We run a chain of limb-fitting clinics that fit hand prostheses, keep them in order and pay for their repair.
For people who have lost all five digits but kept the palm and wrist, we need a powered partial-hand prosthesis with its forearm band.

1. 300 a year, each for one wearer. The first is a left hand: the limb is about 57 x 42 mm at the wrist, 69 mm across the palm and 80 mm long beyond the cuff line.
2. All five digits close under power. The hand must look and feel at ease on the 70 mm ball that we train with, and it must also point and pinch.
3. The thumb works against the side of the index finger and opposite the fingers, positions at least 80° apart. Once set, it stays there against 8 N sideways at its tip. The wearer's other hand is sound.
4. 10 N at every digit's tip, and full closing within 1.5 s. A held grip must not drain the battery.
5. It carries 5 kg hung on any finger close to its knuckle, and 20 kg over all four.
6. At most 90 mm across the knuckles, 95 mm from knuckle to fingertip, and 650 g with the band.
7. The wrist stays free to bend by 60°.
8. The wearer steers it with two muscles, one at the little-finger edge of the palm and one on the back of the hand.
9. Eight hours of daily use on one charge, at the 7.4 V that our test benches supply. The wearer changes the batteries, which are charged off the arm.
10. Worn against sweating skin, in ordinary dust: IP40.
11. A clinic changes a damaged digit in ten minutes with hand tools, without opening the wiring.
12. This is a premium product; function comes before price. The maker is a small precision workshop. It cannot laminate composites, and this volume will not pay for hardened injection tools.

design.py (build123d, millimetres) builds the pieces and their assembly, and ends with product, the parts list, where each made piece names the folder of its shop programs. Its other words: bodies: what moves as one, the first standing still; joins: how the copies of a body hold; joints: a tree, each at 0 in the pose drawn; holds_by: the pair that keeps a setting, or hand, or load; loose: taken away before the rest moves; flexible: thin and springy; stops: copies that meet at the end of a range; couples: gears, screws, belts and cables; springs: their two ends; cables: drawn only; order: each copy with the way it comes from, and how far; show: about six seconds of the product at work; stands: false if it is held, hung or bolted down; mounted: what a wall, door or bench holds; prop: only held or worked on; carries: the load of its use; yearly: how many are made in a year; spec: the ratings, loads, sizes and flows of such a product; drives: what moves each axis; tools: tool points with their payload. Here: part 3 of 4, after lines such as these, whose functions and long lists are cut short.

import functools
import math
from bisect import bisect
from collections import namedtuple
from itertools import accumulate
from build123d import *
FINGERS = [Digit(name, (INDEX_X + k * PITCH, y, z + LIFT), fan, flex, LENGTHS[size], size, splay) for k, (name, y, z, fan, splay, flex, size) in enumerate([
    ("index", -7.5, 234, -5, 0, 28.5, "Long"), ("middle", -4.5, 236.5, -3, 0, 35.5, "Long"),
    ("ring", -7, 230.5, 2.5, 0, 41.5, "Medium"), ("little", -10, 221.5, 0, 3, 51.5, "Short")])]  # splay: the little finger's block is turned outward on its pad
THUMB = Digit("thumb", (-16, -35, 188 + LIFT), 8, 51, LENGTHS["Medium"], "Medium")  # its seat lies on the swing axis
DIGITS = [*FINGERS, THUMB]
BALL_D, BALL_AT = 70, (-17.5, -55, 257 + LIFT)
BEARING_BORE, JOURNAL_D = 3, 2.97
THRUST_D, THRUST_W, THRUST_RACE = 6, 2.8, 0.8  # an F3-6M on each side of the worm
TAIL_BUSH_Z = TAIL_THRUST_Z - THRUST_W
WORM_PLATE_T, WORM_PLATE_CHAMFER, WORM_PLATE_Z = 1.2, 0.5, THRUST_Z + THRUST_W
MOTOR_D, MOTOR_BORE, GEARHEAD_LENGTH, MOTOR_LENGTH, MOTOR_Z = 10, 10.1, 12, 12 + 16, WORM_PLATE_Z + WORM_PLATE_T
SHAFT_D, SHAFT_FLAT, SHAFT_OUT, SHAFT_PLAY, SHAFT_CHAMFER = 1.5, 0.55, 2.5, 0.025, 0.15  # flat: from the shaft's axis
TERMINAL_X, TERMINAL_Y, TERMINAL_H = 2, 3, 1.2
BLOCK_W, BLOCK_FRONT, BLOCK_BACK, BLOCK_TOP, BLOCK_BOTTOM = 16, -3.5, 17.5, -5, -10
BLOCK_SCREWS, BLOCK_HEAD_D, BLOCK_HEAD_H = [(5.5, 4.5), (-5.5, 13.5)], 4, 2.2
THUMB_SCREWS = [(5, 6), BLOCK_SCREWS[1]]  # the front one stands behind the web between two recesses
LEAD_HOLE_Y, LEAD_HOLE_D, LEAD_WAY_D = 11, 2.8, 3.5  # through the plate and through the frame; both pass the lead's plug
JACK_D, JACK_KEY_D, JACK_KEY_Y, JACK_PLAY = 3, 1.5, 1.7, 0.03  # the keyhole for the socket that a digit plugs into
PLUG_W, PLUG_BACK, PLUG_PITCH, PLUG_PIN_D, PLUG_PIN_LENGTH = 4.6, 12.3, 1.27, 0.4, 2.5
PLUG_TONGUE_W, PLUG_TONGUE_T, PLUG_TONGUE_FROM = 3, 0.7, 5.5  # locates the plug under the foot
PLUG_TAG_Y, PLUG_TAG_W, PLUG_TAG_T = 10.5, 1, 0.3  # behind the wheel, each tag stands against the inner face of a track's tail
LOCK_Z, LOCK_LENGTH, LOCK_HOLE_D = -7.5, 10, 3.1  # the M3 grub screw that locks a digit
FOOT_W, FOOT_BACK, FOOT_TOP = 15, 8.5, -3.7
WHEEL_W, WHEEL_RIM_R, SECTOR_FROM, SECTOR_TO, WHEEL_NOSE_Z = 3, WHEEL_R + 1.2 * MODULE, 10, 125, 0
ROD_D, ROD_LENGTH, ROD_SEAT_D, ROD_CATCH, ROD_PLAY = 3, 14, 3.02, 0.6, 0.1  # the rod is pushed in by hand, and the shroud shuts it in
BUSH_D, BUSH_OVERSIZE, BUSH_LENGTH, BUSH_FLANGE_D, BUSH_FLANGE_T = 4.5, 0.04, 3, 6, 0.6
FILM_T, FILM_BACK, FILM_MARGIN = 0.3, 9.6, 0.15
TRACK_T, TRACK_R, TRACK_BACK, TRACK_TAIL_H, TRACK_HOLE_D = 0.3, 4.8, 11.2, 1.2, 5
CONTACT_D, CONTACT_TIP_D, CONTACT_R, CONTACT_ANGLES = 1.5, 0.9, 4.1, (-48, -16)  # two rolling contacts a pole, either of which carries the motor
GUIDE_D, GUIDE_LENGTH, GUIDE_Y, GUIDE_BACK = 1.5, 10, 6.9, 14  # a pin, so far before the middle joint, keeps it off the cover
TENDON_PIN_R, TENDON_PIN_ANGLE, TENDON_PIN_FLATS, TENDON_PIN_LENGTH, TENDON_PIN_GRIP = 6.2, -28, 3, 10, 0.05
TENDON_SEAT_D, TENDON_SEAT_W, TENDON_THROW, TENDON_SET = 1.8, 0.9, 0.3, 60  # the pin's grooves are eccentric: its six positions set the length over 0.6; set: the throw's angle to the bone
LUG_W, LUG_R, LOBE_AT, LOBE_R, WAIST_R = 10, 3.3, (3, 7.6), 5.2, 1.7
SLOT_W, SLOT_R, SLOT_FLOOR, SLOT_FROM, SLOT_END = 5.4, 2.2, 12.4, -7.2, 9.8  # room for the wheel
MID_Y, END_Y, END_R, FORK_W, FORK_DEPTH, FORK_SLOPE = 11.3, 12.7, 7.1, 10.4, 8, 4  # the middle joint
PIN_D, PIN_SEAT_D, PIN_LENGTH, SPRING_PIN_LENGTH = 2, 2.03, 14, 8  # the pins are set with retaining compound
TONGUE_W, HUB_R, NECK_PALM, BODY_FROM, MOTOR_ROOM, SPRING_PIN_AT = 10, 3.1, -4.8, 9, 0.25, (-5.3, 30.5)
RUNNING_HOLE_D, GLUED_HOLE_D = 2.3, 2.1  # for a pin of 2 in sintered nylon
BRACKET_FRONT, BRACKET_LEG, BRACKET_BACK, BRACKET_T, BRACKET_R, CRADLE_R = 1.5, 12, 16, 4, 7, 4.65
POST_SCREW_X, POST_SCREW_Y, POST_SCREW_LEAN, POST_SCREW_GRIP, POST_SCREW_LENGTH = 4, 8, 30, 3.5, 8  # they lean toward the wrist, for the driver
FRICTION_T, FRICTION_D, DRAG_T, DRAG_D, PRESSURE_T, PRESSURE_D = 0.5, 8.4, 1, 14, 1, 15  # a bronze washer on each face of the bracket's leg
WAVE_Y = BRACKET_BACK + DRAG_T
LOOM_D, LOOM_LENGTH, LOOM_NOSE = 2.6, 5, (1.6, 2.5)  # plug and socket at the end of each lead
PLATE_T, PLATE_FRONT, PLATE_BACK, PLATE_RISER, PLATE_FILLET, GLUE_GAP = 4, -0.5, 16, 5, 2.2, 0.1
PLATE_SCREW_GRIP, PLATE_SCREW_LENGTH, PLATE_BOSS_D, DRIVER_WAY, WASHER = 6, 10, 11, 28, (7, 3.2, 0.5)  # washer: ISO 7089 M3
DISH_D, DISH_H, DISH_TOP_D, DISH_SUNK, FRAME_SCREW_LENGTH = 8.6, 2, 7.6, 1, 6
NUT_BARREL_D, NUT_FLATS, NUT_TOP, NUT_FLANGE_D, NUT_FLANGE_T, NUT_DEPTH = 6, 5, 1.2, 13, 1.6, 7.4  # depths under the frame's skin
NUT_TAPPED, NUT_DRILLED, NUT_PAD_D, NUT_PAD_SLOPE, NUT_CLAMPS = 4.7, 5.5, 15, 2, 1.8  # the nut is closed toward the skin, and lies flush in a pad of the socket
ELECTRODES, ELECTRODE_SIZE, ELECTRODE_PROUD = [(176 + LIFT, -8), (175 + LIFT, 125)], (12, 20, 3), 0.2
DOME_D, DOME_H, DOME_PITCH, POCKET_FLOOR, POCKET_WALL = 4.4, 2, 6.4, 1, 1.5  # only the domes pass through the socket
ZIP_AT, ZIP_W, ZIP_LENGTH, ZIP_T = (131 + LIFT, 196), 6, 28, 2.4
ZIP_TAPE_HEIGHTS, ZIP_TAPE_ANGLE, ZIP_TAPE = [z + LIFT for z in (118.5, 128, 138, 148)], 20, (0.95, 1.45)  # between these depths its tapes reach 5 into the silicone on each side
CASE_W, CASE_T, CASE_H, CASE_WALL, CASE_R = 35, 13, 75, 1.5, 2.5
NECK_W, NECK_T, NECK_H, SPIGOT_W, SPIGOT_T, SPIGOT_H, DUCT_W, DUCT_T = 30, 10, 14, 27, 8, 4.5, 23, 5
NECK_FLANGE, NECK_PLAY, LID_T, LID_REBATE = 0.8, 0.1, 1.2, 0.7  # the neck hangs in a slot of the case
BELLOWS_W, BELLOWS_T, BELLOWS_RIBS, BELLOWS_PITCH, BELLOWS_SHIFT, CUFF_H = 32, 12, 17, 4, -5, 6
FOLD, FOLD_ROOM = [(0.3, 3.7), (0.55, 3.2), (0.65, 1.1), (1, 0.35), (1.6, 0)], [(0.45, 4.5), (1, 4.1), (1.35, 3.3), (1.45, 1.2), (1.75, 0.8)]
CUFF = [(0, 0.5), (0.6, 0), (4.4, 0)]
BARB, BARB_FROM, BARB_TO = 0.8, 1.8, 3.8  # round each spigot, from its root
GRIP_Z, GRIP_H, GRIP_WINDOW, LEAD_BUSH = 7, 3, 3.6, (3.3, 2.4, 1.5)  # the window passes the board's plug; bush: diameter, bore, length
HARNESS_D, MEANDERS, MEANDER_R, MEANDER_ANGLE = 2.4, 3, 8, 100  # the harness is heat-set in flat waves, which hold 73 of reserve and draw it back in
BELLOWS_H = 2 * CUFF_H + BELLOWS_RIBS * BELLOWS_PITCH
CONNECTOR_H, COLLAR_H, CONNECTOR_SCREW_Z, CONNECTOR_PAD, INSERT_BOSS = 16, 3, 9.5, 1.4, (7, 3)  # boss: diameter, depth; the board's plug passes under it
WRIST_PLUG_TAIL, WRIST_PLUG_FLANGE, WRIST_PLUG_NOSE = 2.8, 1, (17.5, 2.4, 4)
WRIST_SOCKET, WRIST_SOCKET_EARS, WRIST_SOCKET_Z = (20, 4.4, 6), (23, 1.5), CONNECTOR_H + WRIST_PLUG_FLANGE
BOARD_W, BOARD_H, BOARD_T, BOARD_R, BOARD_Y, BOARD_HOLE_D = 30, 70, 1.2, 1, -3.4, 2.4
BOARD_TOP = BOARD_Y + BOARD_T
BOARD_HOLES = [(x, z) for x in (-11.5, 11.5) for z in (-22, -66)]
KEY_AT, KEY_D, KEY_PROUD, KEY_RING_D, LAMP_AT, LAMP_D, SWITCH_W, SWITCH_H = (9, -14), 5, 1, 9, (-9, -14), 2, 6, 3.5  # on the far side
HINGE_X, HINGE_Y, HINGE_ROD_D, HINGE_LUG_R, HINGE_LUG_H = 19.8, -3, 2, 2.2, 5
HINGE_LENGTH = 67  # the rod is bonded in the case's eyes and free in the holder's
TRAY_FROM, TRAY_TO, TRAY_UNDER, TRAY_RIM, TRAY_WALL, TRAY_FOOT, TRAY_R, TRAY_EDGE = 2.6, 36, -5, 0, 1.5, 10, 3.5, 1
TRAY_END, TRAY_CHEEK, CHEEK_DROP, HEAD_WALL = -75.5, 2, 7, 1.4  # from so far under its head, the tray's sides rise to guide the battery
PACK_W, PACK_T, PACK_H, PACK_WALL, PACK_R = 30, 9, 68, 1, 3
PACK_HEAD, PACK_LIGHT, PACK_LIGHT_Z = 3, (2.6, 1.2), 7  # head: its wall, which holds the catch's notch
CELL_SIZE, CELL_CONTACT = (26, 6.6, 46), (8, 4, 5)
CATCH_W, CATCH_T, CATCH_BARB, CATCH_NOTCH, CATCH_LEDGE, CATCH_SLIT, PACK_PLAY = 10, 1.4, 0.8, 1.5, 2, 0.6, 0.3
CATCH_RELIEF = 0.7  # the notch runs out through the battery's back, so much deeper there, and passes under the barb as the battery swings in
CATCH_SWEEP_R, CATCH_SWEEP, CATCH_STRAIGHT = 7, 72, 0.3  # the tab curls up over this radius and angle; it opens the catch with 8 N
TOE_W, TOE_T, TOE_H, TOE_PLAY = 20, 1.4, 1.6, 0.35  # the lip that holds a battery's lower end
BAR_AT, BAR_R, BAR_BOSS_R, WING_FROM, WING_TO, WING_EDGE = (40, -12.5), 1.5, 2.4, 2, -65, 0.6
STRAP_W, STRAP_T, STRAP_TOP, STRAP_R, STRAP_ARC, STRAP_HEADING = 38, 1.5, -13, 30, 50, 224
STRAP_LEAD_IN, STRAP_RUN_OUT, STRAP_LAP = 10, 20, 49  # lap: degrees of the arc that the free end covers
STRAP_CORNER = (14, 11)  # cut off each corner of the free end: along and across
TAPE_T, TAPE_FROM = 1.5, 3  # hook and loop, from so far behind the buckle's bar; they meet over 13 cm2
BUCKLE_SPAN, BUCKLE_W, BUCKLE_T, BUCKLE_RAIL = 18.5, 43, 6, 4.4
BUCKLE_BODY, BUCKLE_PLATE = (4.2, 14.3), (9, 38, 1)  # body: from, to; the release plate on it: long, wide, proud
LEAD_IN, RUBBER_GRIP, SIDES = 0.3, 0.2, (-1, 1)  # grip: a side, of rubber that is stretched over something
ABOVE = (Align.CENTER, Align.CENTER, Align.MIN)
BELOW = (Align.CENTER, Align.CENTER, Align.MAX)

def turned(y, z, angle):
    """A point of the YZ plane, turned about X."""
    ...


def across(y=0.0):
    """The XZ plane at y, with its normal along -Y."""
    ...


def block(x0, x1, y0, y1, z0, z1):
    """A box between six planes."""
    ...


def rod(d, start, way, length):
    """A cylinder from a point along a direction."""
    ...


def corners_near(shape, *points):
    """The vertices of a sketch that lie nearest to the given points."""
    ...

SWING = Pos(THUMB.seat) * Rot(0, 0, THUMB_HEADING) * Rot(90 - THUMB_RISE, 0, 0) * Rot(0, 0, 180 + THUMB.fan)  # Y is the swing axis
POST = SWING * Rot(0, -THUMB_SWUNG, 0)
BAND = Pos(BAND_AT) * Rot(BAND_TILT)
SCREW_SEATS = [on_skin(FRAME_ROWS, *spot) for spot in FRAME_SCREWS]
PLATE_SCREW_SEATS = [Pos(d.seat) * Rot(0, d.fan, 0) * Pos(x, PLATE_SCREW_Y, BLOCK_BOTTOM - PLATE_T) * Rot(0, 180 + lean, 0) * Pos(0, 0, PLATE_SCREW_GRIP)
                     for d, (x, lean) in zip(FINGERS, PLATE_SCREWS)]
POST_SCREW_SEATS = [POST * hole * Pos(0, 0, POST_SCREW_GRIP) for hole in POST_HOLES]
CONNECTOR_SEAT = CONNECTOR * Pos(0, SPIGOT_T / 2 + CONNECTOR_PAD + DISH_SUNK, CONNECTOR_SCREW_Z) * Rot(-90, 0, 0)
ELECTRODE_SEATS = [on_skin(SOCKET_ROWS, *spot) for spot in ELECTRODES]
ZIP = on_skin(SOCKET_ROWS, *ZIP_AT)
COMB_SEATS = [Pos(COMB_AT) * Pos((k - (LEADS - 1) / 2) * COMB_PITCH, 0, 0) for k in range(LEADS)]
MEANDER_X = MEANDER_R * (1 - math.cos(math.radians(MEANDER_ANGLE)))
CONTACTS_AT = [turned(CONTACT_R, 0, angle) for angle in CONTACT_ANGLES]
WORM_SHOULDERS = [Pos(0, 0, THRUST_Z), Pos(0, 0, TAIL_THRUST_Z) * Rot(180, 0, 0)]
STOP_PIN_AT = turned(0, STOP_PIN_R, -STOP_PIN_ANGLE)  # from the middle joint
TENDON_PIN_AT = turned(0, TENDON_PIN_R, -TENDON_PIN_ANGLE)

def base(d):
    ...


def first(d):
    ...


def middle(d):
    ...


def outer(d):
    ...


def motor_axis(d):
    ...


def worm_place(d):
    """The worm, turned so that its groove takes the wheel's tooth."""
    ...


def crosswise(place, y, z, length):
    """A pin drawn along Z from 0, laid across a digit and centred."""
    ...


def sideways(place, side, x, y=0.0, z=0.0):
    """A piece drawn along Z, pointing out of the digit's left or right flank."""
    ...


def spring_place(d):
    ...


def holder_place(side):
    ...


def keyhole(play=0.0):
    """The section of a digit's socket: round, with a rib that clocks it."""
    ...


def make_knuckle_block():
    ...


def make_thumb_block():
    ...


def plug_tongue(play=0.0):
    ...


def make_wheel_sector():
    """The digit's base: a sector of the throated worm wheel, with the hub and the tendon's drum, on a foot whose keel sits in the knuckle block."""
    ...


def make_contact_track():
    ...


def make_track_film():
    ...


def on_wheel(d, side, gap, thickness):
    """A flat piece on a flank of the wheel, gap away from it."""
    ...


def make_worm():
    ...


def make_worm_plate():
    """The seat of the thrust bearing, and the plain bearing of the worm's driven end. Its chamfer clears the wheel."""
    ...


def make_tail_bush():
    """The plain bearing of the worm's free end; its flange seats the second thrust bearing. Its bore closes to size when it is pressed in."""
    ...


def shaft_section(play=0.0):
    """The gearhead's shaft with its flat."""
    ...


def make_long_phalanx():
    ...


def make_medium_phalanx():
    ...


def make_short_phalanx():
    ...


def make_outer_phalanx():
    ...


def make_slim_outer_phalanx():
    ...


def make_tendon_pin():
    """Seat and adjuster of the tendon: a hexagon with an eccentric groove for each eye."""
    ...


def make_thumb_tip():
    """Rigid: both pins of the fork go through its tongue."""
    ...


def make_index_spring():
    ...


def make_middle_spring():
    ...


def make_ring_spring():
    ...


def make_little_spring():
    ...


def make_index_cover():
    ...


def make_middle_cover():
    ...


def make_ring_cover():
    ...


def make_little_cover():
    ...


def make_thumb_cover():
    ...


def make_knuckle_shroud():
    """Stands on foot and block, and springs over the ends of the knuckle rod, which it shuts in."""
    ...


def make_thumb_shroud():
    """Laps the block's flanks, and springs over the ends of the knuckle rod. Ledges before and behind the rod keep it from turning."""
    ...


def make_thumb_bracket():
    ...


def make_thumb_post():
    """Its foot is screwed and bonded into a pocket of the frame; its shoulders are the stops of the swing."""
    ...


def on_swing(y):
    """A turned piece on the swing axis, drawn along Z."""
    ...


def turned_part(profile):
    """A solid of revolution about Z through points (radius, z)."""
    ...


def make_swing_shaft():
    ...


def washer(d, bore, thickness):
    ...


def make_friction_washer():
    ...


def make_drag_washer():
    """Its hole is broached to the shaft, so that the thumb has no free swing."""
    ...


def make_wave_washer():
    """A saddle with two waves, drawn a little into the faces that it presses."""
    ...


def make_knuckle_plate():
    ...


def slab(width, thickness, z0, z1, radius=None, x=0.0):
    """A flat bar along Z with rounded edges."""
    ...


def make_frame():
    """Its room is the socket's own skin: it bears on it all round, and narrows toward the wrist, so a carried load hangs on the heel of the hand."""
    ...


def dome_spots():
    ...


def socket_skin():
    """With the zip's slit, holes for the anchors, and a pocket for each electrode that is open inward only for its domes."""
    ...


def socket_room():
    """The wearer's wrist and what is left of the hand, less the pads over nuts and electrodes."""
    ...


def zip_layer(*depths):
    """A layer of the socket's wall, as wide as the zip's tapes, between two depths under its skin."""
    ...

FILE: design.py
def make_socket():
    with BuildPart() as part:
        add(socket_skin())
        add(socket_room(), mode=Mode.SUBTRACT)
        add(zip_layer(*ZIP_TAPE), mode=Mode.SUBTRACT)
    return part.part


DISH = [(1.7, 0), (DISH_D / 2, 0), (DISH_D / 2, DISH_H - 0.5), (DISH_TOP_D / 2, DISH_H), (3.36, DISH_H), (1.7, DISH_H - 1.66)]


def make_dished_washer():
    return turned_part(DISH)  # takes an ISO 10642 M3 head


NUT_H = NUT_DEPTH - NUT_TOP
ANCHOR_NUT = [(0, 0), (NUT_FLANGE_D / 2 - 0.4, 0), (NUT_FLANGE_D / 2, 0.4), (NUT_FLANGE_D / 2, NUT_FLANGE_T), (NUT_BARREL_D / 2, NUT_FLANGE_T),
              (NUT_BARREL_D / 2, NUT_H - LEAD_IN), (NUT_BARREL_D / 2 - LEAD_IN, NUT_H), (0, NUT_H)]


def make_anchor_nut():
    with BuildPart() as part:
        add(turned_part(ANCHOR_NUT))
        add([block(-NUT_BARREL_D, NUT_BARREL_D, s * NUT_FLATS / 2, s * NUT_BARREL_D, NUT_FLANGE_T, NUT_H) for s in SIDES], mode=Mode.SUBTRACT)
        add([rod(d, (0, 0, NUT_H), (0, 0, -1), depth) for d, depth in ((3, NUT_TAPPED), (2.5, NUT_DRILLED))], mode=Mode.SUBTRACT)
    return part.part


def spigot():
    """Takes a cuff of the bellows, which springs over its barb. It stands on its root."""
    with BuildPart(mode=Mode.PRIVATE) as part:
        for z, more in ((BARB_FROM, 2 * BARB), (BARB_TO, 0)):
            with BuildSketch(Plane.XY.offset(z)):
                RectangleRounded(SPIGOT_W + more, SPIGOT_T + more, (SPIGOT_T + more) / 2 - 0.5)
        loft(ruled=True)
        add(slab(SPIGOT_W, SPIGOT_T, 0, SPIGOT_H))
    return part.part


def make_wrist_connector():
    """Carries the wrist plug and the upper cuff of the bellows. Pushed up the frame's tunnel it mates the plug, and one screw holds it there."""
    with BuildPart() as part:
        add([slab(SPIGOT_W, SPIGOT_T, 0, CONNECTOR_H), Rot(180, 0, 0) * spigot()])
        chamfer(part.faces().sort_by(Axis.Z)[-1].edges(), 2 * LEAD_IN)
        add(slab(NECK_W, NECK_T - 1, 0, COLLAR_H))
        add(slab(DUCT_W, DUCT_T, -SPIGOT_H, CONNECTOR_H, 1), mode=Mode.SUBTRACT)
        mouth = (0, SPIGOT_T / 2, CONNECTOR_SCREW_Z)
        add(rod(INSERT_BOSS[0], mouth, (0, -1, 0), INSERT_BOSS[1]))
        add(rod(4, mouth, (0, -1, 0), INSERT_BOSS[1]), mode=Mode.SUBTRACT)
    return part.part


def bellows_shift(z):
    """The folds step sideways with the wrist."""
    return BELLOWS_SHIFT * min(max((z - CUFF_H) / (BELLOWS_H - 2 * CUFF_H), 0), 1)


def bellows_body(room=False):
    """The bellows' outside, or the room in it: two cuffs, and round ribs with deep folds between them."""
    under = lambda depth: (BELLOWS_W - 2 * depth, BELLOWS_T - 2 * depth)
    w, t = SPIGOT_W - 2 * RUBBER_GRIP, SPIGOT_T - 2 * RUBBER_GRIP
    groove = [(-1, w, t), (BARB_FROM - 0.1, w, t), (BARB_FROM, w + 2 * BARB, t + 2 * BARB), (BARB_TO, w, t), (SPIGOT_H + 0.05, w, t)]
    cuff, half = (groove, FOLD_ROOM) if room else ([(z, *under(depth)) for z, depth in CUFF], FOLD)
    cuff = [*cuff, *((CUFF_H - z, *under(depth)) for z, depth in half[::-1] if CUFF_H - z > cuff[-1][0])]
    fold = [*half, *((BELLOWS_PITCH - z, depth) for z, depth in half[::-1])]
    rows = [*cuff, *((CUFF_H + k * BELLOWS_PITCH + z, *under(depth)) for k in range(BELLOWS_RIBS) for z, depth in fold), *((BELLOWS_H - z, *size) for z, *size in cuff[::-1])]
    wires = []
    for z, w, t in rows:
        with BuildSketch(Plane.XY.offset(z), mode=Mode.PRIVATE) as section, Locations((bellows_shift(z), 0)):
            RectangleRounded(w, t, t / 2 - 0.5)
        wires.append(section.sketch.face().outer_wire())
    return Solid.make_loft(wires, ruled=True)


def make_bellows():
    with BuildPart() as part:
        add(bellows_body())
        add(bellows_body(room=True), mode=Mode.SUBTRACT)
    return part.part


# ================================================================ forearm band
CASE_LUGS = [-1 - HINGE_LUG_H, -1 - HINGE_LENGTH]  # lower faces
HOLDER_LUGS = [CASE_LUGS[0] - HINGE_LUG_H - 0.2, CASE_LUGS[1] + HINGE_LUG_H + 0.2]
CELL_LEAD_Z = TRAY_FOOT - CASE_H - CELL_CONTACT[2] - 1.6  # under the hinge rod


def make_neck():
    """Carries the lower cuff of the bellows. Its foot slides into the case's slot together with the board, and the lid shuts it in."""
    flange_z = -CASE_WALL - NECK_PLAY
    with BuildPart() as part:
        add([slab(NECK_W, NECK_T, 0, NECK_H, 2.5), Pos(0, 0, NECK_H) * spigot(), block(-SPIGOT_W / 2, SPIGOT_W / 2, -SPIGOT_T / 2, SPIGOT_T / 2, flange_z, 0),
             block(-NECK_W / 2, NECK_W / 2, -SPIGOT_T / 2, CASE_T / 2 - CASE_WALL - NECK_PLAY, flange_z - NECK_FLANGE, flange_z)])
        add([slab(DUCT_W, DUCT_T, -2 * CASE_WALL, GRIP_Z + GRIP_H, 1), slab(DUCT_W, DUCT_T, GRIP_Z + GRIP_H + CASE_WALL, NECK_H + SPIGOT_H, 1),
             slab(DUCT_W, GRIP_WINDOW, 0, NECK_H, 1)], mode=Mode.SUBTRACT)  # the ledges between the ducts take a pull on the harness
        add(block(-DUCT_W / 2 + 1, DUCT_W / 2 - 1, -SPIGOT_T, 0, -2 * CASE_WALL, 0), mode=Mode.SUBTRACT)  # room for the board's plug
    return part.part


def lid_outline(less=0.0):
    rim = CASE_WALL - LID_REBATE + less
    with BuildSketch(across(-CASE_T / 2), mode=Mode.PRIVATE) as sketch, Locations((0, -CASE_H / 2)):
        RectangleRounded(CASE_W - 2 * rim, CASE_H - 2 * rim, CASE_R - rim)
    return sketch.sketch


def make_controller_case():
    w, t = CASE_W / 2, CASE_T / 2
    with BuildPart() as part:
        add(block(-w, w, -t, t, -CASE_H, 0))
        fillet(part.edges().filter_by(Axis.Y) + part.faces().sort_by(Axis.Y)[-1].edges(), CASE_R)
        with BuildSketch(across(t - CASE_WALL)), Locations((0, -CASE_H / 2)):
            RectangleRounded(CASE_W - 2 * CASE_WALL, CASE_H - 2 * CASE_WALL, 1)
        extrude(amount=CASE_T, mode=Mode.SUBTRACT)
        extrude(lid_outline(), LID_T + 0.1, dir=(0, 1, 0), mode=Mode.SUBTRACT)
        add(block(-SPIGOT_W / 2 - NECK_PLAY, SPIGOT_W / 2 + NECK_PLAY, -t, SPIGOT_T / 2 + NECK_PLAY, -2 * CASE_WALL, 0), mode=Mode.SUBTRACT)
        for x, z in BOARD_HOLES:
            add(rod(5, (x, BOARD_Y + BOARD_T, z), (0, 1, 0), t - BOARD_Y - BOARD_T - 1))
            add(rod(1.75, (x, BOARD_Y, z), (0, 1, 0), t - BOARD_Y - 1), mode=Mode.SUBTRACT)
        for s in (-1, 1):
            for z in CASE_LUGS:
                add([rod(2 * HINGE_LUG_R, (s * HINGE_X, HINGE_Y, z), (0, 0, 1), HINGE_LUG_H),
                     block(s * (w - 1.2), s * HINGE_X, HINGE_Y - HINGE_LUG_R, HINGE_Y + HINGE_LUG_R, z, z + HINGE_LUG_H)])
            add([rod(GLUED_HOLE_D, (s * HINGE_X, HINGE_Y, -CASE_H), (0, 0, 1), CASE_H), rod(3.4, (s * (w - 2), BOARD_TOP + 1.2, CELL_LEAD_Z), (s, 0, 0), 3)], mode=Mode.SUBTRACT)
        add([rod(KEY_D + 0.6, (KEY_AT[0], 0, KEY_AT[1]), (0, 1, 0), t), rod(KEY_RING_D, (KEY_AT[0], t - 0.4, KEY_AT[1]), (0, 1, 0), 1),
             rod(LAMP_D + 2 * GLUE_GAP, (LAMP_AT[0], 0, LAMP_AT[1]), (0, 1, 0), t)], mode=Mode.SUBTRACT)
    return part.part


LID_SEAT = BOARD_Y - 1.2  # the face under the screws' heads


def make_controller_lid():
    """Lies against the arm, in a rebate; its four screws clamp the board to the case."""
    t = CASE_T / 2
    with BuildPart() as part:
        extrude(lid_outline(0.2), LID_T, dir=(0, 1, 0))
        add(block(-SPIGOT_W / 2 + NECK_PLAY, SPIGOT_W / 2 - NECK_PLAY, -t, -SPIGOT_T / 2 - NECK_PLAY, -CASE_WALL - NECK_FLANGE, -NECK_PLAY))  # shuts the neck's slot
        for x, z in BOARD_HOLES:
            add(rod(6.6, (x, -t, z), (0, 1, 0), t + BOARD_Y))
            add([rod(4.6, (x, -t, z), (0, 1, 0), t + LID_SEAT), rod(BOARD_HOLE_D, (x, -t, z), (0, 1, 0), t)], mode=Mode.SUBTRACT)
    return part.part


def on_board(x, z):
    """A place of the controller, in the board's own X and Y."""
    return -x, z + CASE_H / 2


def make_controller_board():
    with BuildPart() as part:
        with BuildSketch():
            RectangleRounded(BOARD_W, BOARD_H, BOARD_R)
            with Locations(*[on_board(*hole) for hole in BOARD_HOLES]):
                Circle(BOARD_HOLE_D / 2, mode=Mode.SUBTRACT)
        extrude(amount=BOARD_T)
    return part.part


def cut_wire(d, length):
    with BuildPart() as part:
        Cylinder(d / 2, length, align=ABOVE)
        chamfer(part.edges().filter_by(GeomType.CIRCLE), LEAD_IN)
    return part.part


def make_hinge_rod():
    return cut_wire(HINGE_ROD_D, HINGE_LENGTH)


def make_strap_rod():
    return cut_wire(2 * BAR_R, WING_FROM - WING_TO)


def catch_section(root, head_z):
    """The catch from the side: it leaves the head wall, dips into the battery's notch with its barb, and curls up into a finger tab."""
    floor, face = TRAY_UNDER + TRAY_WALL, TRAY_UNDER + TRAY_WALL + PACK_T
    centre = Vector(root + CATCH_STRAIGHT, head_z + HEAD_WALL + CATCH_SWEEP_R)
    curl = lambda radius, share: centre + Vector(*turned(0, -radius, share * CATCH_SWEEP))
    notch_z, barb = head_z - PACK_PLAY - CATCH_NOTCH, face - CATCH_LEDGE + PACK_PLAY
    keel = [(barb + 1.5, notch_z + 1), (barb, notch_z - CATCH_BARB), (barb, notch_z + PACK_PLAY), (floor + PACK_T / 2 + PACK_PLAY, notch_z + PACK_PLAY), (floor + PACK_T / 2 - 1, head_z)]
    with BuildSketch(mode=Mode.PRIVATE) as sketch:
        with BuildLine():
            Polyline(curl(CATCH_SWEEP_R + CATCH_T, 0.8), *keel, (floor, head_z), (floor, head_z + HEAD_WALL), curl(CATCH_SWEEP_R, 0))
            for radius, start in ((CATCH_SWEEP_R, 0), (CATCH_SWEEP_R + CATCH_T, 0.8)):
                ThreePointArc(*(curl(radius, share) for share in (start, (start + 1) / 2, 1)))
            Line(curl(CATCH_SWEEP_R, 1), curl(CATCH_SWEEP_R + CATCH_T, 1))
        make_face()
        fillet(corners_near(sketch, *(tuple(curl(CATCH_SWEEP_R + t, 1))[:2] for t in (0, CATCH_T))), 0.5)
    return sketch.sketch


def holder_wing():
    """A plate of even thickness that leaves the tray's outer corner and ends round the strap's rod."""
    root = Vector(TRAY_TO - BAR_BOSS_R - TRAY_EDGE, TRAY_UNDER + TRAY_EDGE)
    with BuildPart(mode=Mode.PRIVATE) as part:
        with BuildSketch(Plane.XY.offset(WING_TO)):
            SlotArc(Edge.make_line(root, BAR_AT), 2 * BAR_BOSS_R)
        extrude(amount=WING_FROM - WING_TO)
        fillet(part.edges().group_by(Axis.Z)[0] + part.edges().group_by(Axis.Z)[-1], WING_EDGE)
    return part.part


def make_right_holder():
    """A battery's tray with one rounded rim: hinge lugs on one side, the strap's wing on the other, a catch at the head, contacts in the foot."""
    floor, centre = TRAY_UNDER + TRAY_WALL, (TRAY_FROM + TRAY_TO) / 2
    foot_z, face = TRAY_FOOT - CASE_H, floor + PACK_T
    head_z = foot_z + PACK_H + PACK_PLAY
    with BuildPart() as part:
        with BuildSketch(across(TRAY_UNDER)), Locations((centre, TRAY_END)):
            RectangleRounded(TRAY_TO - TRAY_FROM, head_z + HEAD_WALL - TRAY_END, TRAY_R, align=(Align.CENTER, Align.MIN))
        extrude(amount=face - TRAY_UNDER, dir=(0, 1, 0))
        fillet(part.edges().group_by(Axis.Y)[0] + part.edges().group_by(Axis.Y)[-1], TRAY_EDGE)
        with BuildSketch(Plane.YZ) as rim:
            steps = [(TRAY_CHEEK, foot_z), (TRAY_CHEEK, head_z - CHEEK_DROP), (TRAY_RIM, head_z - CHEEK_DROP + 1)]
            Polygon((2 * face, foot_z), *steps, (TRAY_RIM, head_z + TRAY_R), (2 * face, head_z + TRAY_R), align=None)
            fillet(corners_near(rim, *steps[1:]), TRAY_EDGE)
        extrude(amount=2 * TRAY_TO, both=True, mode=Mode.SUBTRACT)
        add(holder_wing())
        with BuildSketch(across(floor)) as bed:
            with Locations((centre, foot_z)):
                Rectangle(PACK_W + 2 * PACK_PLAY, head_z - foot_z, align=(Align.CENTER, Align.MIN))
            fillet(bed.vertices().group_by(Axis.Y)[-1], TRAY_R - HEAD_WALL)
        extrude(amount=PACK_T, dir=(0, 1, 0), mode=Mode.SUBTRACT)
        add(block(centre - TOE_W / 2, centre + TOE_W / 2, face - TOE_T, face, foot_z, foot_z + TOE_H))
        # the catch stands on the head wall, which springs between its corners: a slit under it frees it from the floor
        with BuildSketch(across(TRAY_UNDER)), Locations((centre, head_z - CATCH_SLIT / 2)):
            SlotOverall(PACK_W - 2 * TRAY_R, CATCH_SLIT)
        extrude(amount=TRAY_WALL, dir=(0, 1, 0), mode=Mode.SUBTRACT)
        extrude(Plane.YZ.offset(centre) * catch_section(TRAY_RIM, head_z), CATCH_W / 2, both=True)
        w, t, h = CELL_CONTACT
        add(block(centre - w / 2 - GLUE_GAP, centre + w / 2 + GLUE_GAP, floor + 2, floor + 2 + t + 2 * GLUE_GAP, foot_z - h - 3.4, foot_z), mode=Mode.SUBTRACT)
        add(rod(3, (0, floor + 2 + t / 2, CELL_LEAD_Z), (1, 0, 0), centre), mode=Mode.SUBTRACT)
        # hinge
        for z in HOLDER_LUGS:
            add([rod(2 * HINGE_LUG_R, (0, 0, z), (0, 0, 1), HINGE_LUG_H), block(0, TRAY_FROM + 1, -HINGE_LUG_R, TRAY_RIM, z, z + HINGE_LUG_H)])
        add(rod(RUNNING_HOLE_D, (0, 0, -CASE_H), (0, 0, 1), CASE_H), mode=Mode.SUBTRACT)
        # the wing's window, across which the strap's rod runs; the rod's end shows in the wing's top
        add(rod(2 * BAR_R + GLUE_GAP, (*BAR_AT, WING_TO), (0, 0, 1), WING_FROM - WING_TO), mode=Mode.SUBTRACT)
        add(rod(2 * (BAR_R + STRAP_T + 1.5), (*BAR_AT, STRAP_TOP + 0.7), (0, 0, -1), STRAP_W + 1.4), mode=Mode.SUBTRACT)
    return part.part


def make_left_holder():
    with BuildPart() as part:
        add(mirror(make_right_holder(), Plane.YZ, mode=Mode.PRIVATE))
    return part.part


def make_battery_shell():
    """Round along its flanks and its head, which has the notch and the ledge for the catch. Above the holder's cheeks a finger and thumb grip it."""
    w, (contact_w, contact_t, _) = PACK_W / 2, CELL_CONTACT
    with BuildPart() as part:
        add(block(-w, w, 0, PACK_T, 0, PACK_H))
        fillet([e for e in part.edges() if e.center().Y > 0 and e.center().Z > 0], PACK_R)
        with BuildSketch(Plane.XY.offset(PACK_WALL)):
            with Locations((0, PACK_T - PACK_WALL)):
                RectangleRounded(PACK_W - 2 * PACK_WALL, 2 * PACK_T, PACK_R - PACK_WALL, align=(Align.CENTER, Align.MAX))
        extrude(amount=PACK_H - PACK_WALL - PACK_HEAD - CATCH_BARB, mode=Mode.SUBTRACT)
        with BuildSketch(Plane.YZ):
            notch_z, ledge = PACK_H - CATCH_NOTCH, PACK_T - CATCH_LEDGE
            Polygon((0, PACK_H), (0, notch_z - CATCH_RELIEF), (ledge, notch_z), (ledge, notch_z - 1), (PACK_T, notch_z - 1), (PACK_T, PACK_H), align=None)
        extrude(amount=CATCH_W / 2 + 0.5, both=True, mode=Mode.SUBTRACT)
        for wall, mode in ((PACK_WALL, Mode.ADD), (0, Mode.SUBTRACT)):  # the rebate for the holder's lip
            add(block(-TOE_W / 2 - TOE_PLAY - wall, TOE_W / 2 + TOE_PLAY + wall, PACK_T - TOE_T - TOE_PLAY - wall, PACK_T, 0, TOE_H + TOE_PLAY + wall), mode=mode)
        add(block(-contact_w / 2, contact_w / 2, 0, 2 + contact_t, 0, PACK_WALL), mode=Mode.SUBTRACT)
        with BuildSketch(across(PACK_T)), Locations((0, PACK_LIGHT_Z)):  # low-charge light
            SlotOverall(*PACK_LIGHT)
        extrude(amount=PACK_WALL, mode=Mode.SUBTRACT)
    return part.part


def make_battery_back():
    w = PACK_W / 2 - PACK_WALL - GLUE_GAP
    with BuildPart() as part:
        add(block(-w, w, 0, PACK_WALL, PACK_WALL + GLUE_GAP, PACK_H - PACK_HEAD - CATCH_BARB - GLUE_GAP))
    return part.part


def walk(moves, start=(0.0, 0.0), heading=0.0):
    """The places (point, heading) along a strap's middle line. A move is a length, or (radius, degrees to the left)."""
    places = [(Vector(*start), heading)]
    for move in moves:
        p, h = places[-1]
        if isinstance(move, tuple):
            radius, angle = move
            arm = Vector(*turned(0, -math.copysign(radius, angle), h))
            places.append((p - arm + arm.rotate(Axis.Z, angle), h + angle))
        else:
            places.append((p + Vector(*turned(move, 0, h)), h))
    return places


LOOP_R, LOOP_BACK_R, LOOP_LEAN, LAYER = BAR_R + STRAP_T / 2 + 0.02, 4, 30, STRAP_T + 0.05
LOOP_FLAT = (2 * LOOP_R - LAYER - (LOOP_R + LOOP_BACK_R) * (1 - math.cos(math.radians(LOOP_LEAN)))) / math.sin(math.radians(LOOP_LEAN))
LOOP_REACH = (LOOP_R + LOOP_BACK_R) * math.sin(math.radians(LOOP_LEAN)) + LOOP_FLAT * math.cos(math.radians(LOOP_LEAN))


def loop(way):
    """The moves that take a strap round a bar and lay it back on itself."""
    return [(LOOP_R, way * (180 + LOOP_LEAN)), LOOP_FLAT, (LOOP_BACK_R, -way * LOOP_LEAN)]


def undone(moves):
    """The same moves, walked from their end."""
    return [(m[0], -m[1]) if isinstance(m, tuple) else m for m in moves[::-1]]


def bar_of(side):
    p = (BAND.inverse() * holder_place(side) * Pos(side * BAR_AT[0], BAR_AT[1])).position
    return Vector(p.X, p.Y)


STRAP_RUN = [STRAP_LEAD_IN, (STRAP_R, -STRAP_ARC), STRAP_RUN_OUT]
STRAP_START = bar_of(1) + Vector(*turned(0, -LOOP_R, STRAP_HEADING))
BUCKLE_HEADING = STRAP_HEADING - STRAP_ARC
BUCKLE_BAR = walk(STRAP_RUN, STRAP_START, STRAP_HEADING)[-1][0] + Vector(*turned(0, LOOP_R, BUCKLE_HEADING))
BUCKLE_TURN = -46  # the buckle follows the arm
BUCKLE = BAND * Pos(BUCKLE_BAR) * Pos(0, 0, STRAP_TOP - STRAP_W / 2) * Rot(0, 0, BUCKLE_HEADING + BUCKLE_TURN)
BUCKLE_FAR_BAR = BUCKLE_BAR + Vector(*turned(BUCKLE_SPAN, 0, BUCKLE_HEADING + BUCKLE_TURN))


def long_strap():
    """Moves, start and heading: sewn round the holder's rod, over the inside of the arm, through the buckle and back on hook and loop."""
    sewn = [*loop(-1), STRAP_LEAD_IN - LOOP_REACH - 1]
    start, heading = walk(sewn, STRAP_START, STRAP_HEADING + 180)[-1]
    free = [(LOOP_R, 180), STRAP_RUN_OUT, (STRAP_R + 2 * LOOP_R, STRAP_LAP), STRAP_T]
    return [*undone(sewn), *STRAP_RUN, *free], tuple(start)[:2], heading + 180


def short_strap():
    """A flat loop from the other holder's rod to the buckle, its ends butted and sewn."""
    span = bar_of(-1) - BUCKLE_FAR_BAR
    heading = math.degrees(math.atan2(span.Y, span.X))
    start = BUCKLE_FAR_BAR + span / 2 + Vector(*turned(0.1, -LOOP_R, heading))
    return [span.length / 2 - 0.1, (LOOP_R, 180), span.length, (LOOP_R, 180), span.length / 2 - 0.1], tuple(start)[:2], heading


def make_strap(moves, start, heading, thickness=STRAP_T):
    places = walk(moves, start, heading)
    edge_of = lambda place, s: place[0] + Vector(*turned(0, s * thickness / 2, place[1]))
    with BuildPart() as part:
        with BuildSketch():
            with BuildLine():
                for move, a, b in zip(moves, places, places[1:]):
                    for s in (-1, 1):
                        if isinstance(move, tuple):
                            ThreePointArc(edge_of(a, s), edge_of(walk([(move[0], move[1] / 2)], tuple(a[0])[:2], a[1])[-1], s), edge_of(b, s))
                        else:
                            Line(edge_of(a, s), edge_of(b, s))
                for end in (places[0], places[-1]):
                    Line(edge_of(end, -1), edge_of(end, 1))
            make_face()
        extrude(amount=STRAP_W, dir=(0, 0, 1))
    return part.part


def strap_corners():
    """The two wedges that are cut off the long strap's free end."""
    (run, drop), radius = STRAP_CORNER, STRAP_R + 2 * LOOP_R
    moves, start, heading = long_strap()
    middle_point, way = walk([*moves[:-2], (radius, STRAP_LAP - math.degrees((run / 2 - STRAP_T) / radius))], start, heading)[-1]
    with BuildPart(mode=Mode.PRIVATE) as part:
        with BuildSketch(Plane(middle_point + Vector(0, 0, STRAP_W / 2), x_dir=turned(1, 0, way), z_dir=turned(0, -1, way))):
            Polygon((-run, (STRAP_W + drop) / 2), (0.7 * run, STRAP_W / 2 - 1.2 * drop), (0.7 * run, (STRAP_W + drop) / 2), align=None)
            mirror(about=Plane.XZ)
        extrude(amount=STRAP_T + TAPE_T, both=True)
    return part.part


def make_long_strap():
    with BuildPart() as part:
        add(make_strap(*long_strap()))
        add(strap_corners(), mode=Mode.SUBTRACT)
    return part.part


def tape(layer, arc):
    """A tape between the long strap's two runs: its middle lies so far outside the inner run's, and it follows so many degrees of the arc."""
    start = BUCKLE_BAR + Vector(*turned(-TAPE_FROM, layer - LOOP_R, BUCKLE_HEADING))
    return make_strap([STRAP_RUN_OUT - TAPE_FROM, (STRAP_R + layer, arc)], tuple(start)[:2], BUCKLE_HEADING + 180, TAPE_T)


def make_loop_tape():
    return tape((STRAP_T + TAPE_T) / 2, STRAP_ARC)


def make_hook_tape():
    with BuildPart() as part:
        add(tape(2 * LOOP_R - (STRAP_T + TAPE_T) / 2, STRAP_LAP))
        add(strap_corners(), mode=Mode.SUBTRACT)
    return part.part


def make_short_strap():
    return make_strap(*short_strap())


# ================================================================ bought parts
def make_pin(d, length):
    with BuildPart() as part:
        Cylinder(d / 2, length, align=ABOVE)
        chamfer(part.edges().filter_by(GeomType.CIRCLE), d / 10)
    return part.part


def hex_socket(across_flats, top, depth):
    with BuildSketch(Plane.XY.offset(top), mode=Mode.PRIVATE) as sketch:
        RegularPolygon(across_flats / 2, 6, major_radius=False)
    return Solid.extrude(sketch.sketch.face(), (0, 0, -depth))


def make_grub_screw(d, length):
    with BuildPart() as part:
        Cylinder(d / 2, length, align=BELOW)
        chamfer(part.edges().sort_by(Axis.Z)[0], 0.12 * d)
        add(hex_socket(d / 2, 0, 0.7 * d), mode=Mode.SUBTRACT)
    return part.part


def make_lock_screw():
    """DIN 34827 M3, with a hexalobular socket T6."""
    with BuildPart() as part:
        Cylinder(1.5, LOCK_LENGTH, align=BELOW)
        chamfer(part.edges().filter_by(GeomType.CIRCLE), LEAD_IN)
        with BuildSketch():
            Circle(0.875)
            with PolarLocations(1, 6):
                Circle(0.37, mode=Mode.SUBTRACT)
        extrude(amount=-1.2, mode=Mode.SUBTRACT)
    return part.part


def make_cap_screw(d, length, head_d, key):
    """ISO 4762."""
    with BuildPart() as part:
        Cylinder(head_d / 2, d, align=ABOVE)
        Cylinder(d / 2, length, align=BELOW)
        add(hex_socket(key, d, 0.55 * d), mode=Mode.SUBTRACT)
    return part.part


def make_post_screw():
    """ISO 7380 M3."""
    with BuildPart() as part:
        add(turned_part([(0, -POST_SCREW_LENGTH), (1.5, -POST_SCREW_LENGTH), (1.5, 0), (2.85, 0), (2.85, 0.25), (2.6, 0.66), (1.3, 1.65), (0, 1.65)]))
        add(hex_socket(2, 1.65, 1.1), mode=Mode.SUBTRACT)
    return part.part


def make_frame_screw():
    """ISO 10642 M3."""
    with BuildPart() as part:
        add(turned_part([(0, 0), (0, -FRAME_SCREW_LENGTH), (1.2, -FRAME_SCREW_LENGTH), (1.5, 0.3 - FRAME_SCREW_LENGTH), (1.5, -1.86), (3.36, 0)]))
        add(hex_socket(2, 0, 1.3), mode=Mode.SUBTRACT)
    return part.part


def make_lid_screw():
    """Pan-head screw for plastics, 2.2 x 9.5."""
    with BuildPart() as part:
        add(turned_part([(0, -9.5), (0.2, -9.5), (1.1, -7.7), (1.1, 0), (2.1, 0), (2.1, 1.1), (1.4, 1.8), (0, 1.8)]))
        add([block(-1.1, 1.1, -0.25, 0.25, 0.9, 2), block(-0.25, 0.25, -1.1, 1.1, 0.9, 2)], mode=Mode.SUBTRACT)
    return part.part


def make_insert():
    """Brass heat-set insert, M3 x 3."""
    with BuildPart() as part:
        Cylinder(2, INSERT_BOSS[1], align=BELOW)
        Hole(1.5)
    return part.part


def make_gearmotor():
    with BuildPart() as part:
        Cylinder(MOTOR_D / 2, MOTOR_LENGTH, align=ABOVE)
        chamfer(part.edges().filter_by(GeomType.CIRCLE), 0.3)
        add([rod(MOTOR_D / 2, (0, 0, 0), (0, 0, 1), 0.3), rod(SHAFT_D + 0.04, (0, 0, 0), (0, 0, 1), 4)], mode=Mode.SUBTRACT)
        add(Pos(0, 0, GEARHEAD_LENGTH) * washer(MOTOR_D + 1, MOTOR_D - 0.4, 0.3), mode=Mode.SUBTRACT)
        with Locations(*[(s * TERMINAL_X, TERMINAL_Y, MOTOR_LENGTH) for s in (-1, 1)]):
            Box(0.3, 1, TERMINAL_H, align=ABOVE)
    return part.part


def make_gearmotor_shaft():
    with BuildPart() as part:
        Cylinder(SHAFT_D / 2, 4, align=ABOVE)
        extrude(shaft_section(), -SHAFT_OUT)
        chamfer(part.faces().sort_by(Axis.Z)[0].edges(), SHAFT_CHAMFER)
    return part.part


def make_thrust_seat():
    """The thrust bearing's balls in their cage, and the race that stands still."""
    with BuildPart() as part:
        add([washer(THRUST_D - 0.4, BEARING_BORE + 0.4, THRUST_W - 2 * THRUST_RACE), Pos(0, 0, THRUST_W - 2 * THRUST_RACE) * washer(THRUST_D, BEARING_BORE + 0.2, THRUST_RACE)])
    return part.part


def make_knuckle_bush():
    with BuildPart() as part:
        Cylinder(BUSH_FLANGE_D / 2, BUSH_FLANGE_T, align=ABOVE)
        Cylinder((BUSH_D + BUSH_OVERSIZE) / 2, BUSH_LENGTH - BUSH_FLANGE_T, align=BELOW)
        Hole(ROD_D / 2 + 0.02)
    return part.part


def make_sprung_contact():
    """A ball in the plunger's end rolls on the track."""
    reach = (LUG_W - WHEEL_W) / 2 - FILM_T - TRACK_T
    with BuildPart() as part:
        Cylinder(CONTACT_D / 2, (LUG_W - SLOT_W) / 2, align=BELOW)
        Cylinder(CONTACT_TIP_D / 2 + 0.1, reach - CONTACT_TIP_D / 3, align=BELOW)
        with Locations((0, 0, CONTACT_TIP_D / 2 - reach)):
            Sphere(CONTACT_TIP_D / 2)
    return part.part


def make_digit_plug():
    """Its tongue lies in the pocket under a digit's foot; the keel leads its pins into the socket."""
    with BuildPart() as part:
        extrude(Plane.XY.offset(BLOCK_TOP) * plug_tongue(JACK_PLAY), PLUG_TONGUE_T - JACK_PLAY, dir=(0, 0, 1))
        add(block(-PLUG_W / 2, PLUG_W / 2, FOOT_BACK, PLUG_BACK, BLOCK_TOP, FOOT_TOP))
        with Locations((0, LEAD_HOLE_Y, BLOCK_TOP)), GridLocations(PLUG_PITCH, 1, 2, 1):
            Cylinder(PLUG_PIN_D / 2, PLUG_PIN_LENGTH, align=BELOW)
        with Locations((0, PLUG_TAG_Y, FOOT_TOP)), GridLocations(WHEEL_W + 2 * FILM_T - PLUG_TAG_T, 1, 2, 1):
            Box(PLUG_TAG_T, PLUG_TAG_W, TRACK_TAIL_H + 2 * FILM_MARGIN, align=ABOVE)
    return part.part

def make_digit_socket():
    """Stands on the plate or the bracket, flush with the block's top; each contact has a funnel."""
    with BuildPart() as part:
        extrude(Plane.XY.offset(BLOCK_BOTTOM) * keyhole(JACK_PLAY), BLOCK_TOP - BLOCK_BOTTOM, dir=(0, 0, 1))
        with Locations((0, LEAD_HOLE_Y, BLOCK_TOP)), GridLocations(PLUG_PITCH, 1, 2, 1):
            CounterSinkHole(PLUG_PIN_D / 2, PLUG_PIN_D / 2 + LEAD_IN, PLUG_PIN_LENGTH + 0.5, 60)
    return part.part


def make_electrode():
    w, h, t = ELECTRODE_SIZE
    with BuildPart() as part:
        add(slab(w, h, ELECTRODE_PROUD - t, ELECTRODE_PROUD, 3))
        with Locations((0, 0, ELECTRODE_PROUD - t)), Locations(*dome_spots()):
            Cylinder(DOME_D / 2, DOME_H, align=BELOW)
        fillet(part.edges().group_by(Axis.Z)[0], DOME_H - POCKET_FLOOR)
    return part.part


def make_zip():
    """Closed, on its tapes, with its slider at the cuff and the pull hanging."""
    low = -ZIP_LENGTH / 2
    with BuildPart() as part:
        with Locations((0, 3.5)), GridLocations(1, 1.6, 1, 13):  # the teeth
            Box(3.6, 1, 4 * ZIP_T)
        add(ZIP.inverse() * zip_layer(0.1, ZIP_T - 0.3), mode=Mode.INTERSECT)
        add(ZIP.inverse() * zip_layer(*ZIP_TAPE))
        add(block(-2.6, 2.6, low, low + 7, -ZIP_T, 1.2))
        with BuildSketch(Plane.XY.offset(1.2)):
            with Locations((0, low - 1.5)):
                RectangleRounded(5.4, 13, 1.2)
            with Locations((0, low - 4.6)):
                RectangleRounded(2.8, 4.2, 0.8, mode=Mode.SUBTRACT)
        extrude(amount=1)
    return part.part


def make_buckle():
    """Along X from the first bar: a loop for the long strap, the body with its release plate, and the bar for the short strap."""
    (start, end), (plate_l, plate_w, proud) = BUCKLE_BODY, BUCKLE_PLATE
    with BuildPart() as body:
        add(block(start, end, -BUCKLE_T / 2, BUCKLE_T / 2, -BUCKLE_W / 2 - 0.5, BUCKLE_W / 2 + 0.5))
        fillet(body.edges(), 0.8)
    with BuildPart() as plate:
        with BuildSketch(across()), Locations(((start + end) / 2, 0)):
            RectangleRounded(plate_l, plate_w, 1.5)
        extrude(amount=BUCKLE_T / 2 + proud, dir=(0, 1, 0))
        fillet(plate.edges().group_by(Axis.Y)[-1], 0.6)
    with BuildPart() as part:
        with BuildSketch():
            SlotArc(Edge.make_line((0, 0), (BUCKLE_SPAN, 0)), BUCKLE_RAIL)
        extrude(amount=BUCKLE_W / 2, both=True)
        fillet(part.edges().group_by(Axis.Z)[0] + part.edges().group_by(Axis.Z)[-1], 0.6)
        with BuildSketch(), Locations((0, 0), (BUCKLE_SPAN, 0)):
            Circle(BAR_R + STRAP_T + 1)
            Circle(BAR_R, mode=Mode.SUBTRACT)
        extrude(amount=STRAP_W / 2 + 0.5, both=True, mode=Mode.SUBTRACT)
        add([body.part, plate.part])
    return part.part


def make_cell():
    """Pouch cell; its protection board ends in the two contact pads, and carries the low-charge light, whose lens shuts the shell's slot."""
    (w, t, h), (contact_w, contact_t, _) = CELL_SIZE, CELL_CONTACT
    with BuildPart() as part:
        add(Pos(0, PACK_WALL + t / 2, 0) * slab(w, t, 11, 11 + h, 1.5))
        add(block(-w / 2 + 2, w / 2 - 2, 2, 2 + contact_t, PACK_WALL + 0.2, 11))
        add(block(-contact_w / 2 + 0.3, contact_w / 2 - 0.3, 2, 1.8 + contact_t, 0, PACK_WALL + 0.2))
        with BuildSketch(across(PACK_T - GLUE_GAP)), Locations((0, PACK_LIGHT_Z)):
            SlotOverall(*(size - GLUE_GAP for size in PACK_LIGHT))
        extrude(until=Until.NEXT)
    return part.part


def make_plug(size):
    """A mated connector's housing."""
    w, t, h = size
    with BuildPart() as part:
        Box(w, t, h)
        chamfer(part.edges().filter_by(Axis.Z), 0.3)
    return part.part


def make_harness_grip():
    """Slit, laid round the harness and pressed into the neck, which squeezes it shut."""
    with BuildPart() as part:
        add(slab(DUCT_W + RUBBER_GRIP, DUCT_T + RUBBER_GRIP, 0, GRIP_H, 1))
        with Locations((MEANDER_X, 0)):
            Hole(HARNESS_D / 2)
    return part.part


def wrist_nose(play=0.0):
    """The nose of the wrist plug; a cut corner keys it."""
    w, t, h = WRIST_PLUG_NOSE
    with BuildPart(mode=Mode.PRIVATE) as part:
        with BuildSketch(Plane.XY.offset(WRIST_SOCKET_Z)) as section:
            Rectangle(w + 2 * play, t + 2 * play)
            chamfer(corners_near(section, (w, t)), 1)
        extrude(amount=h + play)
    return part.part


def make_wrist_plug():
    """Moulded on the harness: its flange hands a pull on the cores to the connector."""
    with BuildPart() as part:
        add(wrist_nose())
        chamfer(part.faces().sort_by(Axis.Z)[-1].edges(), 0.5)
        add([slab(DUCT_W - 2 * GLUE_GAP, DUCT_T - 2 * GLUE_GAP, CONNECTOR_H - WRIST_PLUG_TAIL, CONNECTOR_H, 1), slab(DUCT_W + 1.6, DUCT_T + 1.6, CONNECTOR_H, WRIST_SOCKET_Z)])
    return part.part


def make_wrist_socket():
    (w, t, h), (ears_w, ears_h), top = WRIST_SOCKET, WRIST_SOCKET_EARS, WRIST_SOCKET_Z + WRIST_SOCKET[2]
    with BuildPart() as part:
        add([block(-w / 2, w / 2, -t / 2, t / 2, WRIST_SOCKET_Z, top), block(-ears_w / 2, ears_w / 2, -t / 2, t / 2, top - ears_h, top)])
        add(wrist_nose(0.1), mode=Mode.SUBTRACT)
    return part.part


def loom_nose():
    """The nose of a lead's plug; a flat keys it."""
    d, length = LOOM_NOSE
    with BuildPart(mode=Mode.PRIVATE) as part:
        Cylinder(d / 2, length, align=BELOW)
        add(block(-d, d, d / 3, d, -length, 0), mode=Mode.SUBTRACT)
    return part.part


def make_lead_plug():
    with BuildPart() as part:
        add(make_pin(LOOM_D, LOOM_LENGTH - 1))
        add(loom_nose())
    return part.part


def make_loom_socket():
    with BuildPart() as part:
        add(make_pin(LOOM_D, LOOM_LENGTH))
        add(Pos(0, 0, LOOM_LENGTH) * loom_nose(), mode=Mode.SUBTRACT)
    return part.part


def make_power_switch():
    with BuildPart() as part:
        Box(SWITCH_W, SWITCH_W, SWITCH_H, align=ABOVE)
        Cylinder(KEY_D / 2, CASE_T / 2 + KEY_PROUD - BOARD_TOP, align=ABOVE)
        chamfer(part.edges().sort_by(Axis.Z)[-1], LEAD_IN)
    return part.part


def make_ball():
    with BuildPart() as part:
        Sphere(BALL_D / 2)
    return part.part


STRAP = BAND * Pos(0, 0, STRAP_TOP - STRAP_W)
LIE = Rot(-90, 0, 0)  # lays a piece's Z along Y

if __name__ == "__main__":
    knuckle_block, block_screw, lock_screw = make_knuckle_block(), make_cap_screw(2, 6, 3.8, 1.5), make_lock_screw()
    wheel, film, track, contact = make_wheel_sector(), make_track_film(), make_contact_track(), make_sprung_contact()
    digit_socket, digit_plug, guide_pin = make_digit_socket(), make_digit_plug(), make_pin(GUIDE_D, GUIDE_LENGTH)
    long_phalanx, medium_phalanx, outer_phalanx = make_long_phalanx(), make_medium_phalanx(), make_outer_phalanx()
    worm, gearmotor, gearmotor_shaft = make_worm(), make_gearmotor(), make_gearmotor_shaft()
    thrust_race, thrust_seat, worm_plate, tail_bush = washer(THRUST_D, BEARING_BORE, THRUST_RACE), make_thrust_seat(), make_worm_plate(), make_tail_bush()
    knuckle_rod, bush, shroud = make_pin(ROD_D, ROD_LENGTH), make_knuckle_bush(), make_knuckle_shroud()
    pin, spring_pin, tendon_pin = make_pin(PIN_D, PIN_LENGTH), make_pin(PIN_D, SPRING_PIN_LENGTH), make_tendon_pin()
    plain_washer, plate_screw, post_screw = washer(*WASHER), make_cap_screw(3, PLATE_SCREW_LENGTH, 5.5, 2.5), make_post_screw()
    dish, anchor_nut, frame_screw, electrode = make_dished_washer(), make_anchor_nut(), make_frame_screw(), make_electrode()
    loom_socket, lead_plug = make_loom_socket(), make_lead_plug()
    lid_screw, hinge_rod, cell_contact = make_lid_screw(), make_hinge_rod(), make_plug(CELL_CONTACT)
    strap_rod, lead_bush = make_strap_rod(), washer(*LEAD_BUSH)
    battery_shell, battery_back, cell = make_battery_shell(), make_battery_back(), make_cell()
    assembly = Compound(children=[
        Location() * make_frame(),  # Frame-1
        Location() * make_socket(),  # Socket-1
        Location() * make_knuckle_plate(),  # Knuckle plate-1
        *[seat * plain_washer for seat in [*PLATE_SCREW_SEATS, *POST_SCREW_SEATS]],  # Washer
        *[seat * Pos(0, 0, WASHER[2]) * plate_screw for seat in PLATE_SCREW_SEATS],  # Plate screw
        *[seat * Pos(0, 0, WASHER[2]) * post_screw for seat in POST_SCREW_SEATS],  # Post screw
        *[seat * Pos(0, 0, -DISH_SUNK) * dish for seat in [*SCREW_SEATS, CONNECTOR_SEAT]],  # Dished washer
        *[seat * Pos(0, 0, DISH_H - DISH_SUNK) * frame_screw for seat in [*SCREW_SEATS, CONNECTOR_SEAT]],  # Frame screw
        *[seat * Pos(0, 0, -NUT_DEPTH) * anchor_nut for seat in SCREW_SEATS],  # Anchor nut
        *[seat * electrode for seat in ELECTRODE_SEATS],  # Electrode
        *[seat * loom_socket for seat in COMB_SEATS],  # Loom socket
        *[seat * Pos(0, 0, LOOM_LENGTH) * lead_plug for seat in COMB_SEATS],  # Lead plug
        ZIP * make_zip(),  # Zip-1
        *[base(d) * knuckle_block for d in FINGERS],  # Knuckle block
        base(THUMB) * make_thumb_block(),  # Thumb block-1
        *[base(d) * Pos(x, y, BLOCK_TOP - BLOCK_HEAD_H) * block_screw for d in DIGITS for x, y in (THUMB_SCREWS if d is THUMB else BLOCK_SCREWS)],  # Block screw
        *[base(d) * Pos(0, BLOCK_FRONT, LOCK_Z) * Rot(90, 0, 0) * lock_screw for d in DIGITS],  # Lock screw
        *[base(d) * digit_socket for d in DIGITS],  # Digit socket
        *[base(d) * digit_plug for d in DIGITS],  # Digit plug
        *[base(d) * wheel for d in DIGITS],  # Wheel sector
        *[on_wheel(d, s, 0, FILM_T) * film for d in DIGITS for s in SIDES],  # Track film
        *[on_wheel(d, s, FILM_T, TRACK_T) * track for d in DIGITS for s in SIDES],  # Contact track
        *[crosswise(base(d), 0, 0, ROD_LENGTH) * knuckle_rod for d in DIGITS],  # Knuckle rod
        *[base(d) * shroud for d in FINGERS],  # Knuckle shroud
        base(THUMB) * make_thumb_shroud(),  # Thumb shroud-1
        *[first(d) * long_phalanx for d in DIGITS if d.size == "Long"],  # Long phalanx
        *[first(d) * medium_phalanx for d in DIGITS if d.size == "Medium"],  # Medium phalanx
        first(FINGERS[3]) * make_short_phalanx(),  # Short phalanx-1
        *[sideways(first(d), s, LUG_W / 2) * bush for d in DIGITS for s in SIDES],  # Knuckle bush
        *[sideways(first(d), s, LUG_W / 2, *spot) * contact for d in DIGITS for s in SIDES for spot in CONTACTS_AT],  # Sprung contact
        *[motor_axis(d) * Pos(0, 0, MOTOR_Z) * gearmotor for d in FINGERS],  # Gearmotor
        *[worm_place(d) * Pos(0, 0, MOTOR_Z) * gearmotor_shaft for d in FINGERS],  # Gearmotor shaft
        motor_axis(THUMB) * Pos(0, 0, MOTOR_Z) * make_gearmotor(),  # Thumb gearmotor-1
        worm_place(THUMB) * Pos(0, 0, MOTOR_Z) * make_gearmotor_shaft(),  # Thumb gearmotor shaft-1
        *[worm_place(d) * worm for d in DIGITS],  # Worm
        *[motor_axis(d) * Pos(0, 0, TAIL_BUSH_Z) * tail_bush for d in DIGITS],  # Tail bush
        *[motor_axis(d) * shoulder * thrust_race for d in DIGITS for shoulder in WORM_SHOULDERS],  # Thrust race
        *[motor_axis(d) * shoulder * Pos(0, 0, THRUST_RACE) * thrust_seat for d in DIGITS for shoulder in WORM_SHOULDERS],  # Thrust seat
        *[motor_axis(d) * Pos(0, 0, WORM_PLATE_Z) * worm_plate for d in DIGITS],  # Worm plate
        *[crosswise(middle(d), 0, 0, PIN_LENGTH) * pin for d in DIGITS],  # Middle rod
        *[crosswise(middle(d), *STOP_PIN_AT, PIN_LENGTH) * pin for d in DIGITS],  # Stop pin
        *[crosswise(middle(d), GUIDE_Y - MID_Y, -GUIDE_BACK, GUIDE_LENGTH) * guide_pin for d in FINGERS],  # Guide pin
        *[outer(d) * outer_phalanx for d in FINGERS[:3]],  # Outer phalanx
        outer(FINGERS[3]) * make_slim_outer_phalanx(),  # Slim outer phalanx-1
        *[crosswise(outer(d), *TENDON_PIN_AT, TENDON_PIN_LENGTH) * Rot(0, 0, TENDON_SET - 180) * tendon_pin for d in FINGERS],  # Tendon pin
        *[crosswise(outer(d), *SPRING_PIN_AT, SPRING_PIN_LENGTH) * spring_pin for d in FINGERS],  # Spring pin
        spring_place(FINGERS[0]) * make_index_spring(),  # Index spring-1
        spring_place(FINGERS[1]) * make_middle_spring(),  # Middle spring-1
        spring_place(FINGERS[2]) * make_ring_spring(),  # Ring spring-1
        spring_place(FINGERS[3]) * make_little_spring(),  # Little spring-1
        first(THUMB) * make_thumb_tip(),  # Thumb tip-1
        first(FINGERS[0]) * make_index_cover(),  # Index cover-1
        first(FINGERS[1]) * make_middle_cover(),  # Middle cover-1
        first(FINGERS[2]) * make_ring_cover(),  # Ring cover-1
        first(FINGERS[3]) * make_little_cover(),  # Little cover-1
        first(THUMB) * make_thumb_cover(),  # Thumb cover-1
        SWING * make_thumb_bracket(),  # Thumb bracket-1
        POST * make_thumb_post(),  # Thumb post-1
        on_swing(BRACKET_FRONT) * make_swing_shaft(),  # Swing shaft-1
        on_swing(BRACKET_LEG - FRICTION_T) * make_friction_washer(),  # Friction washer-1
        on_swing(BRACKET_BACK) * make_drag_washer(),  # Drag washer-1
        on_swing(WAVE_Y) * make_wave_washer(),  # Wave washer-1
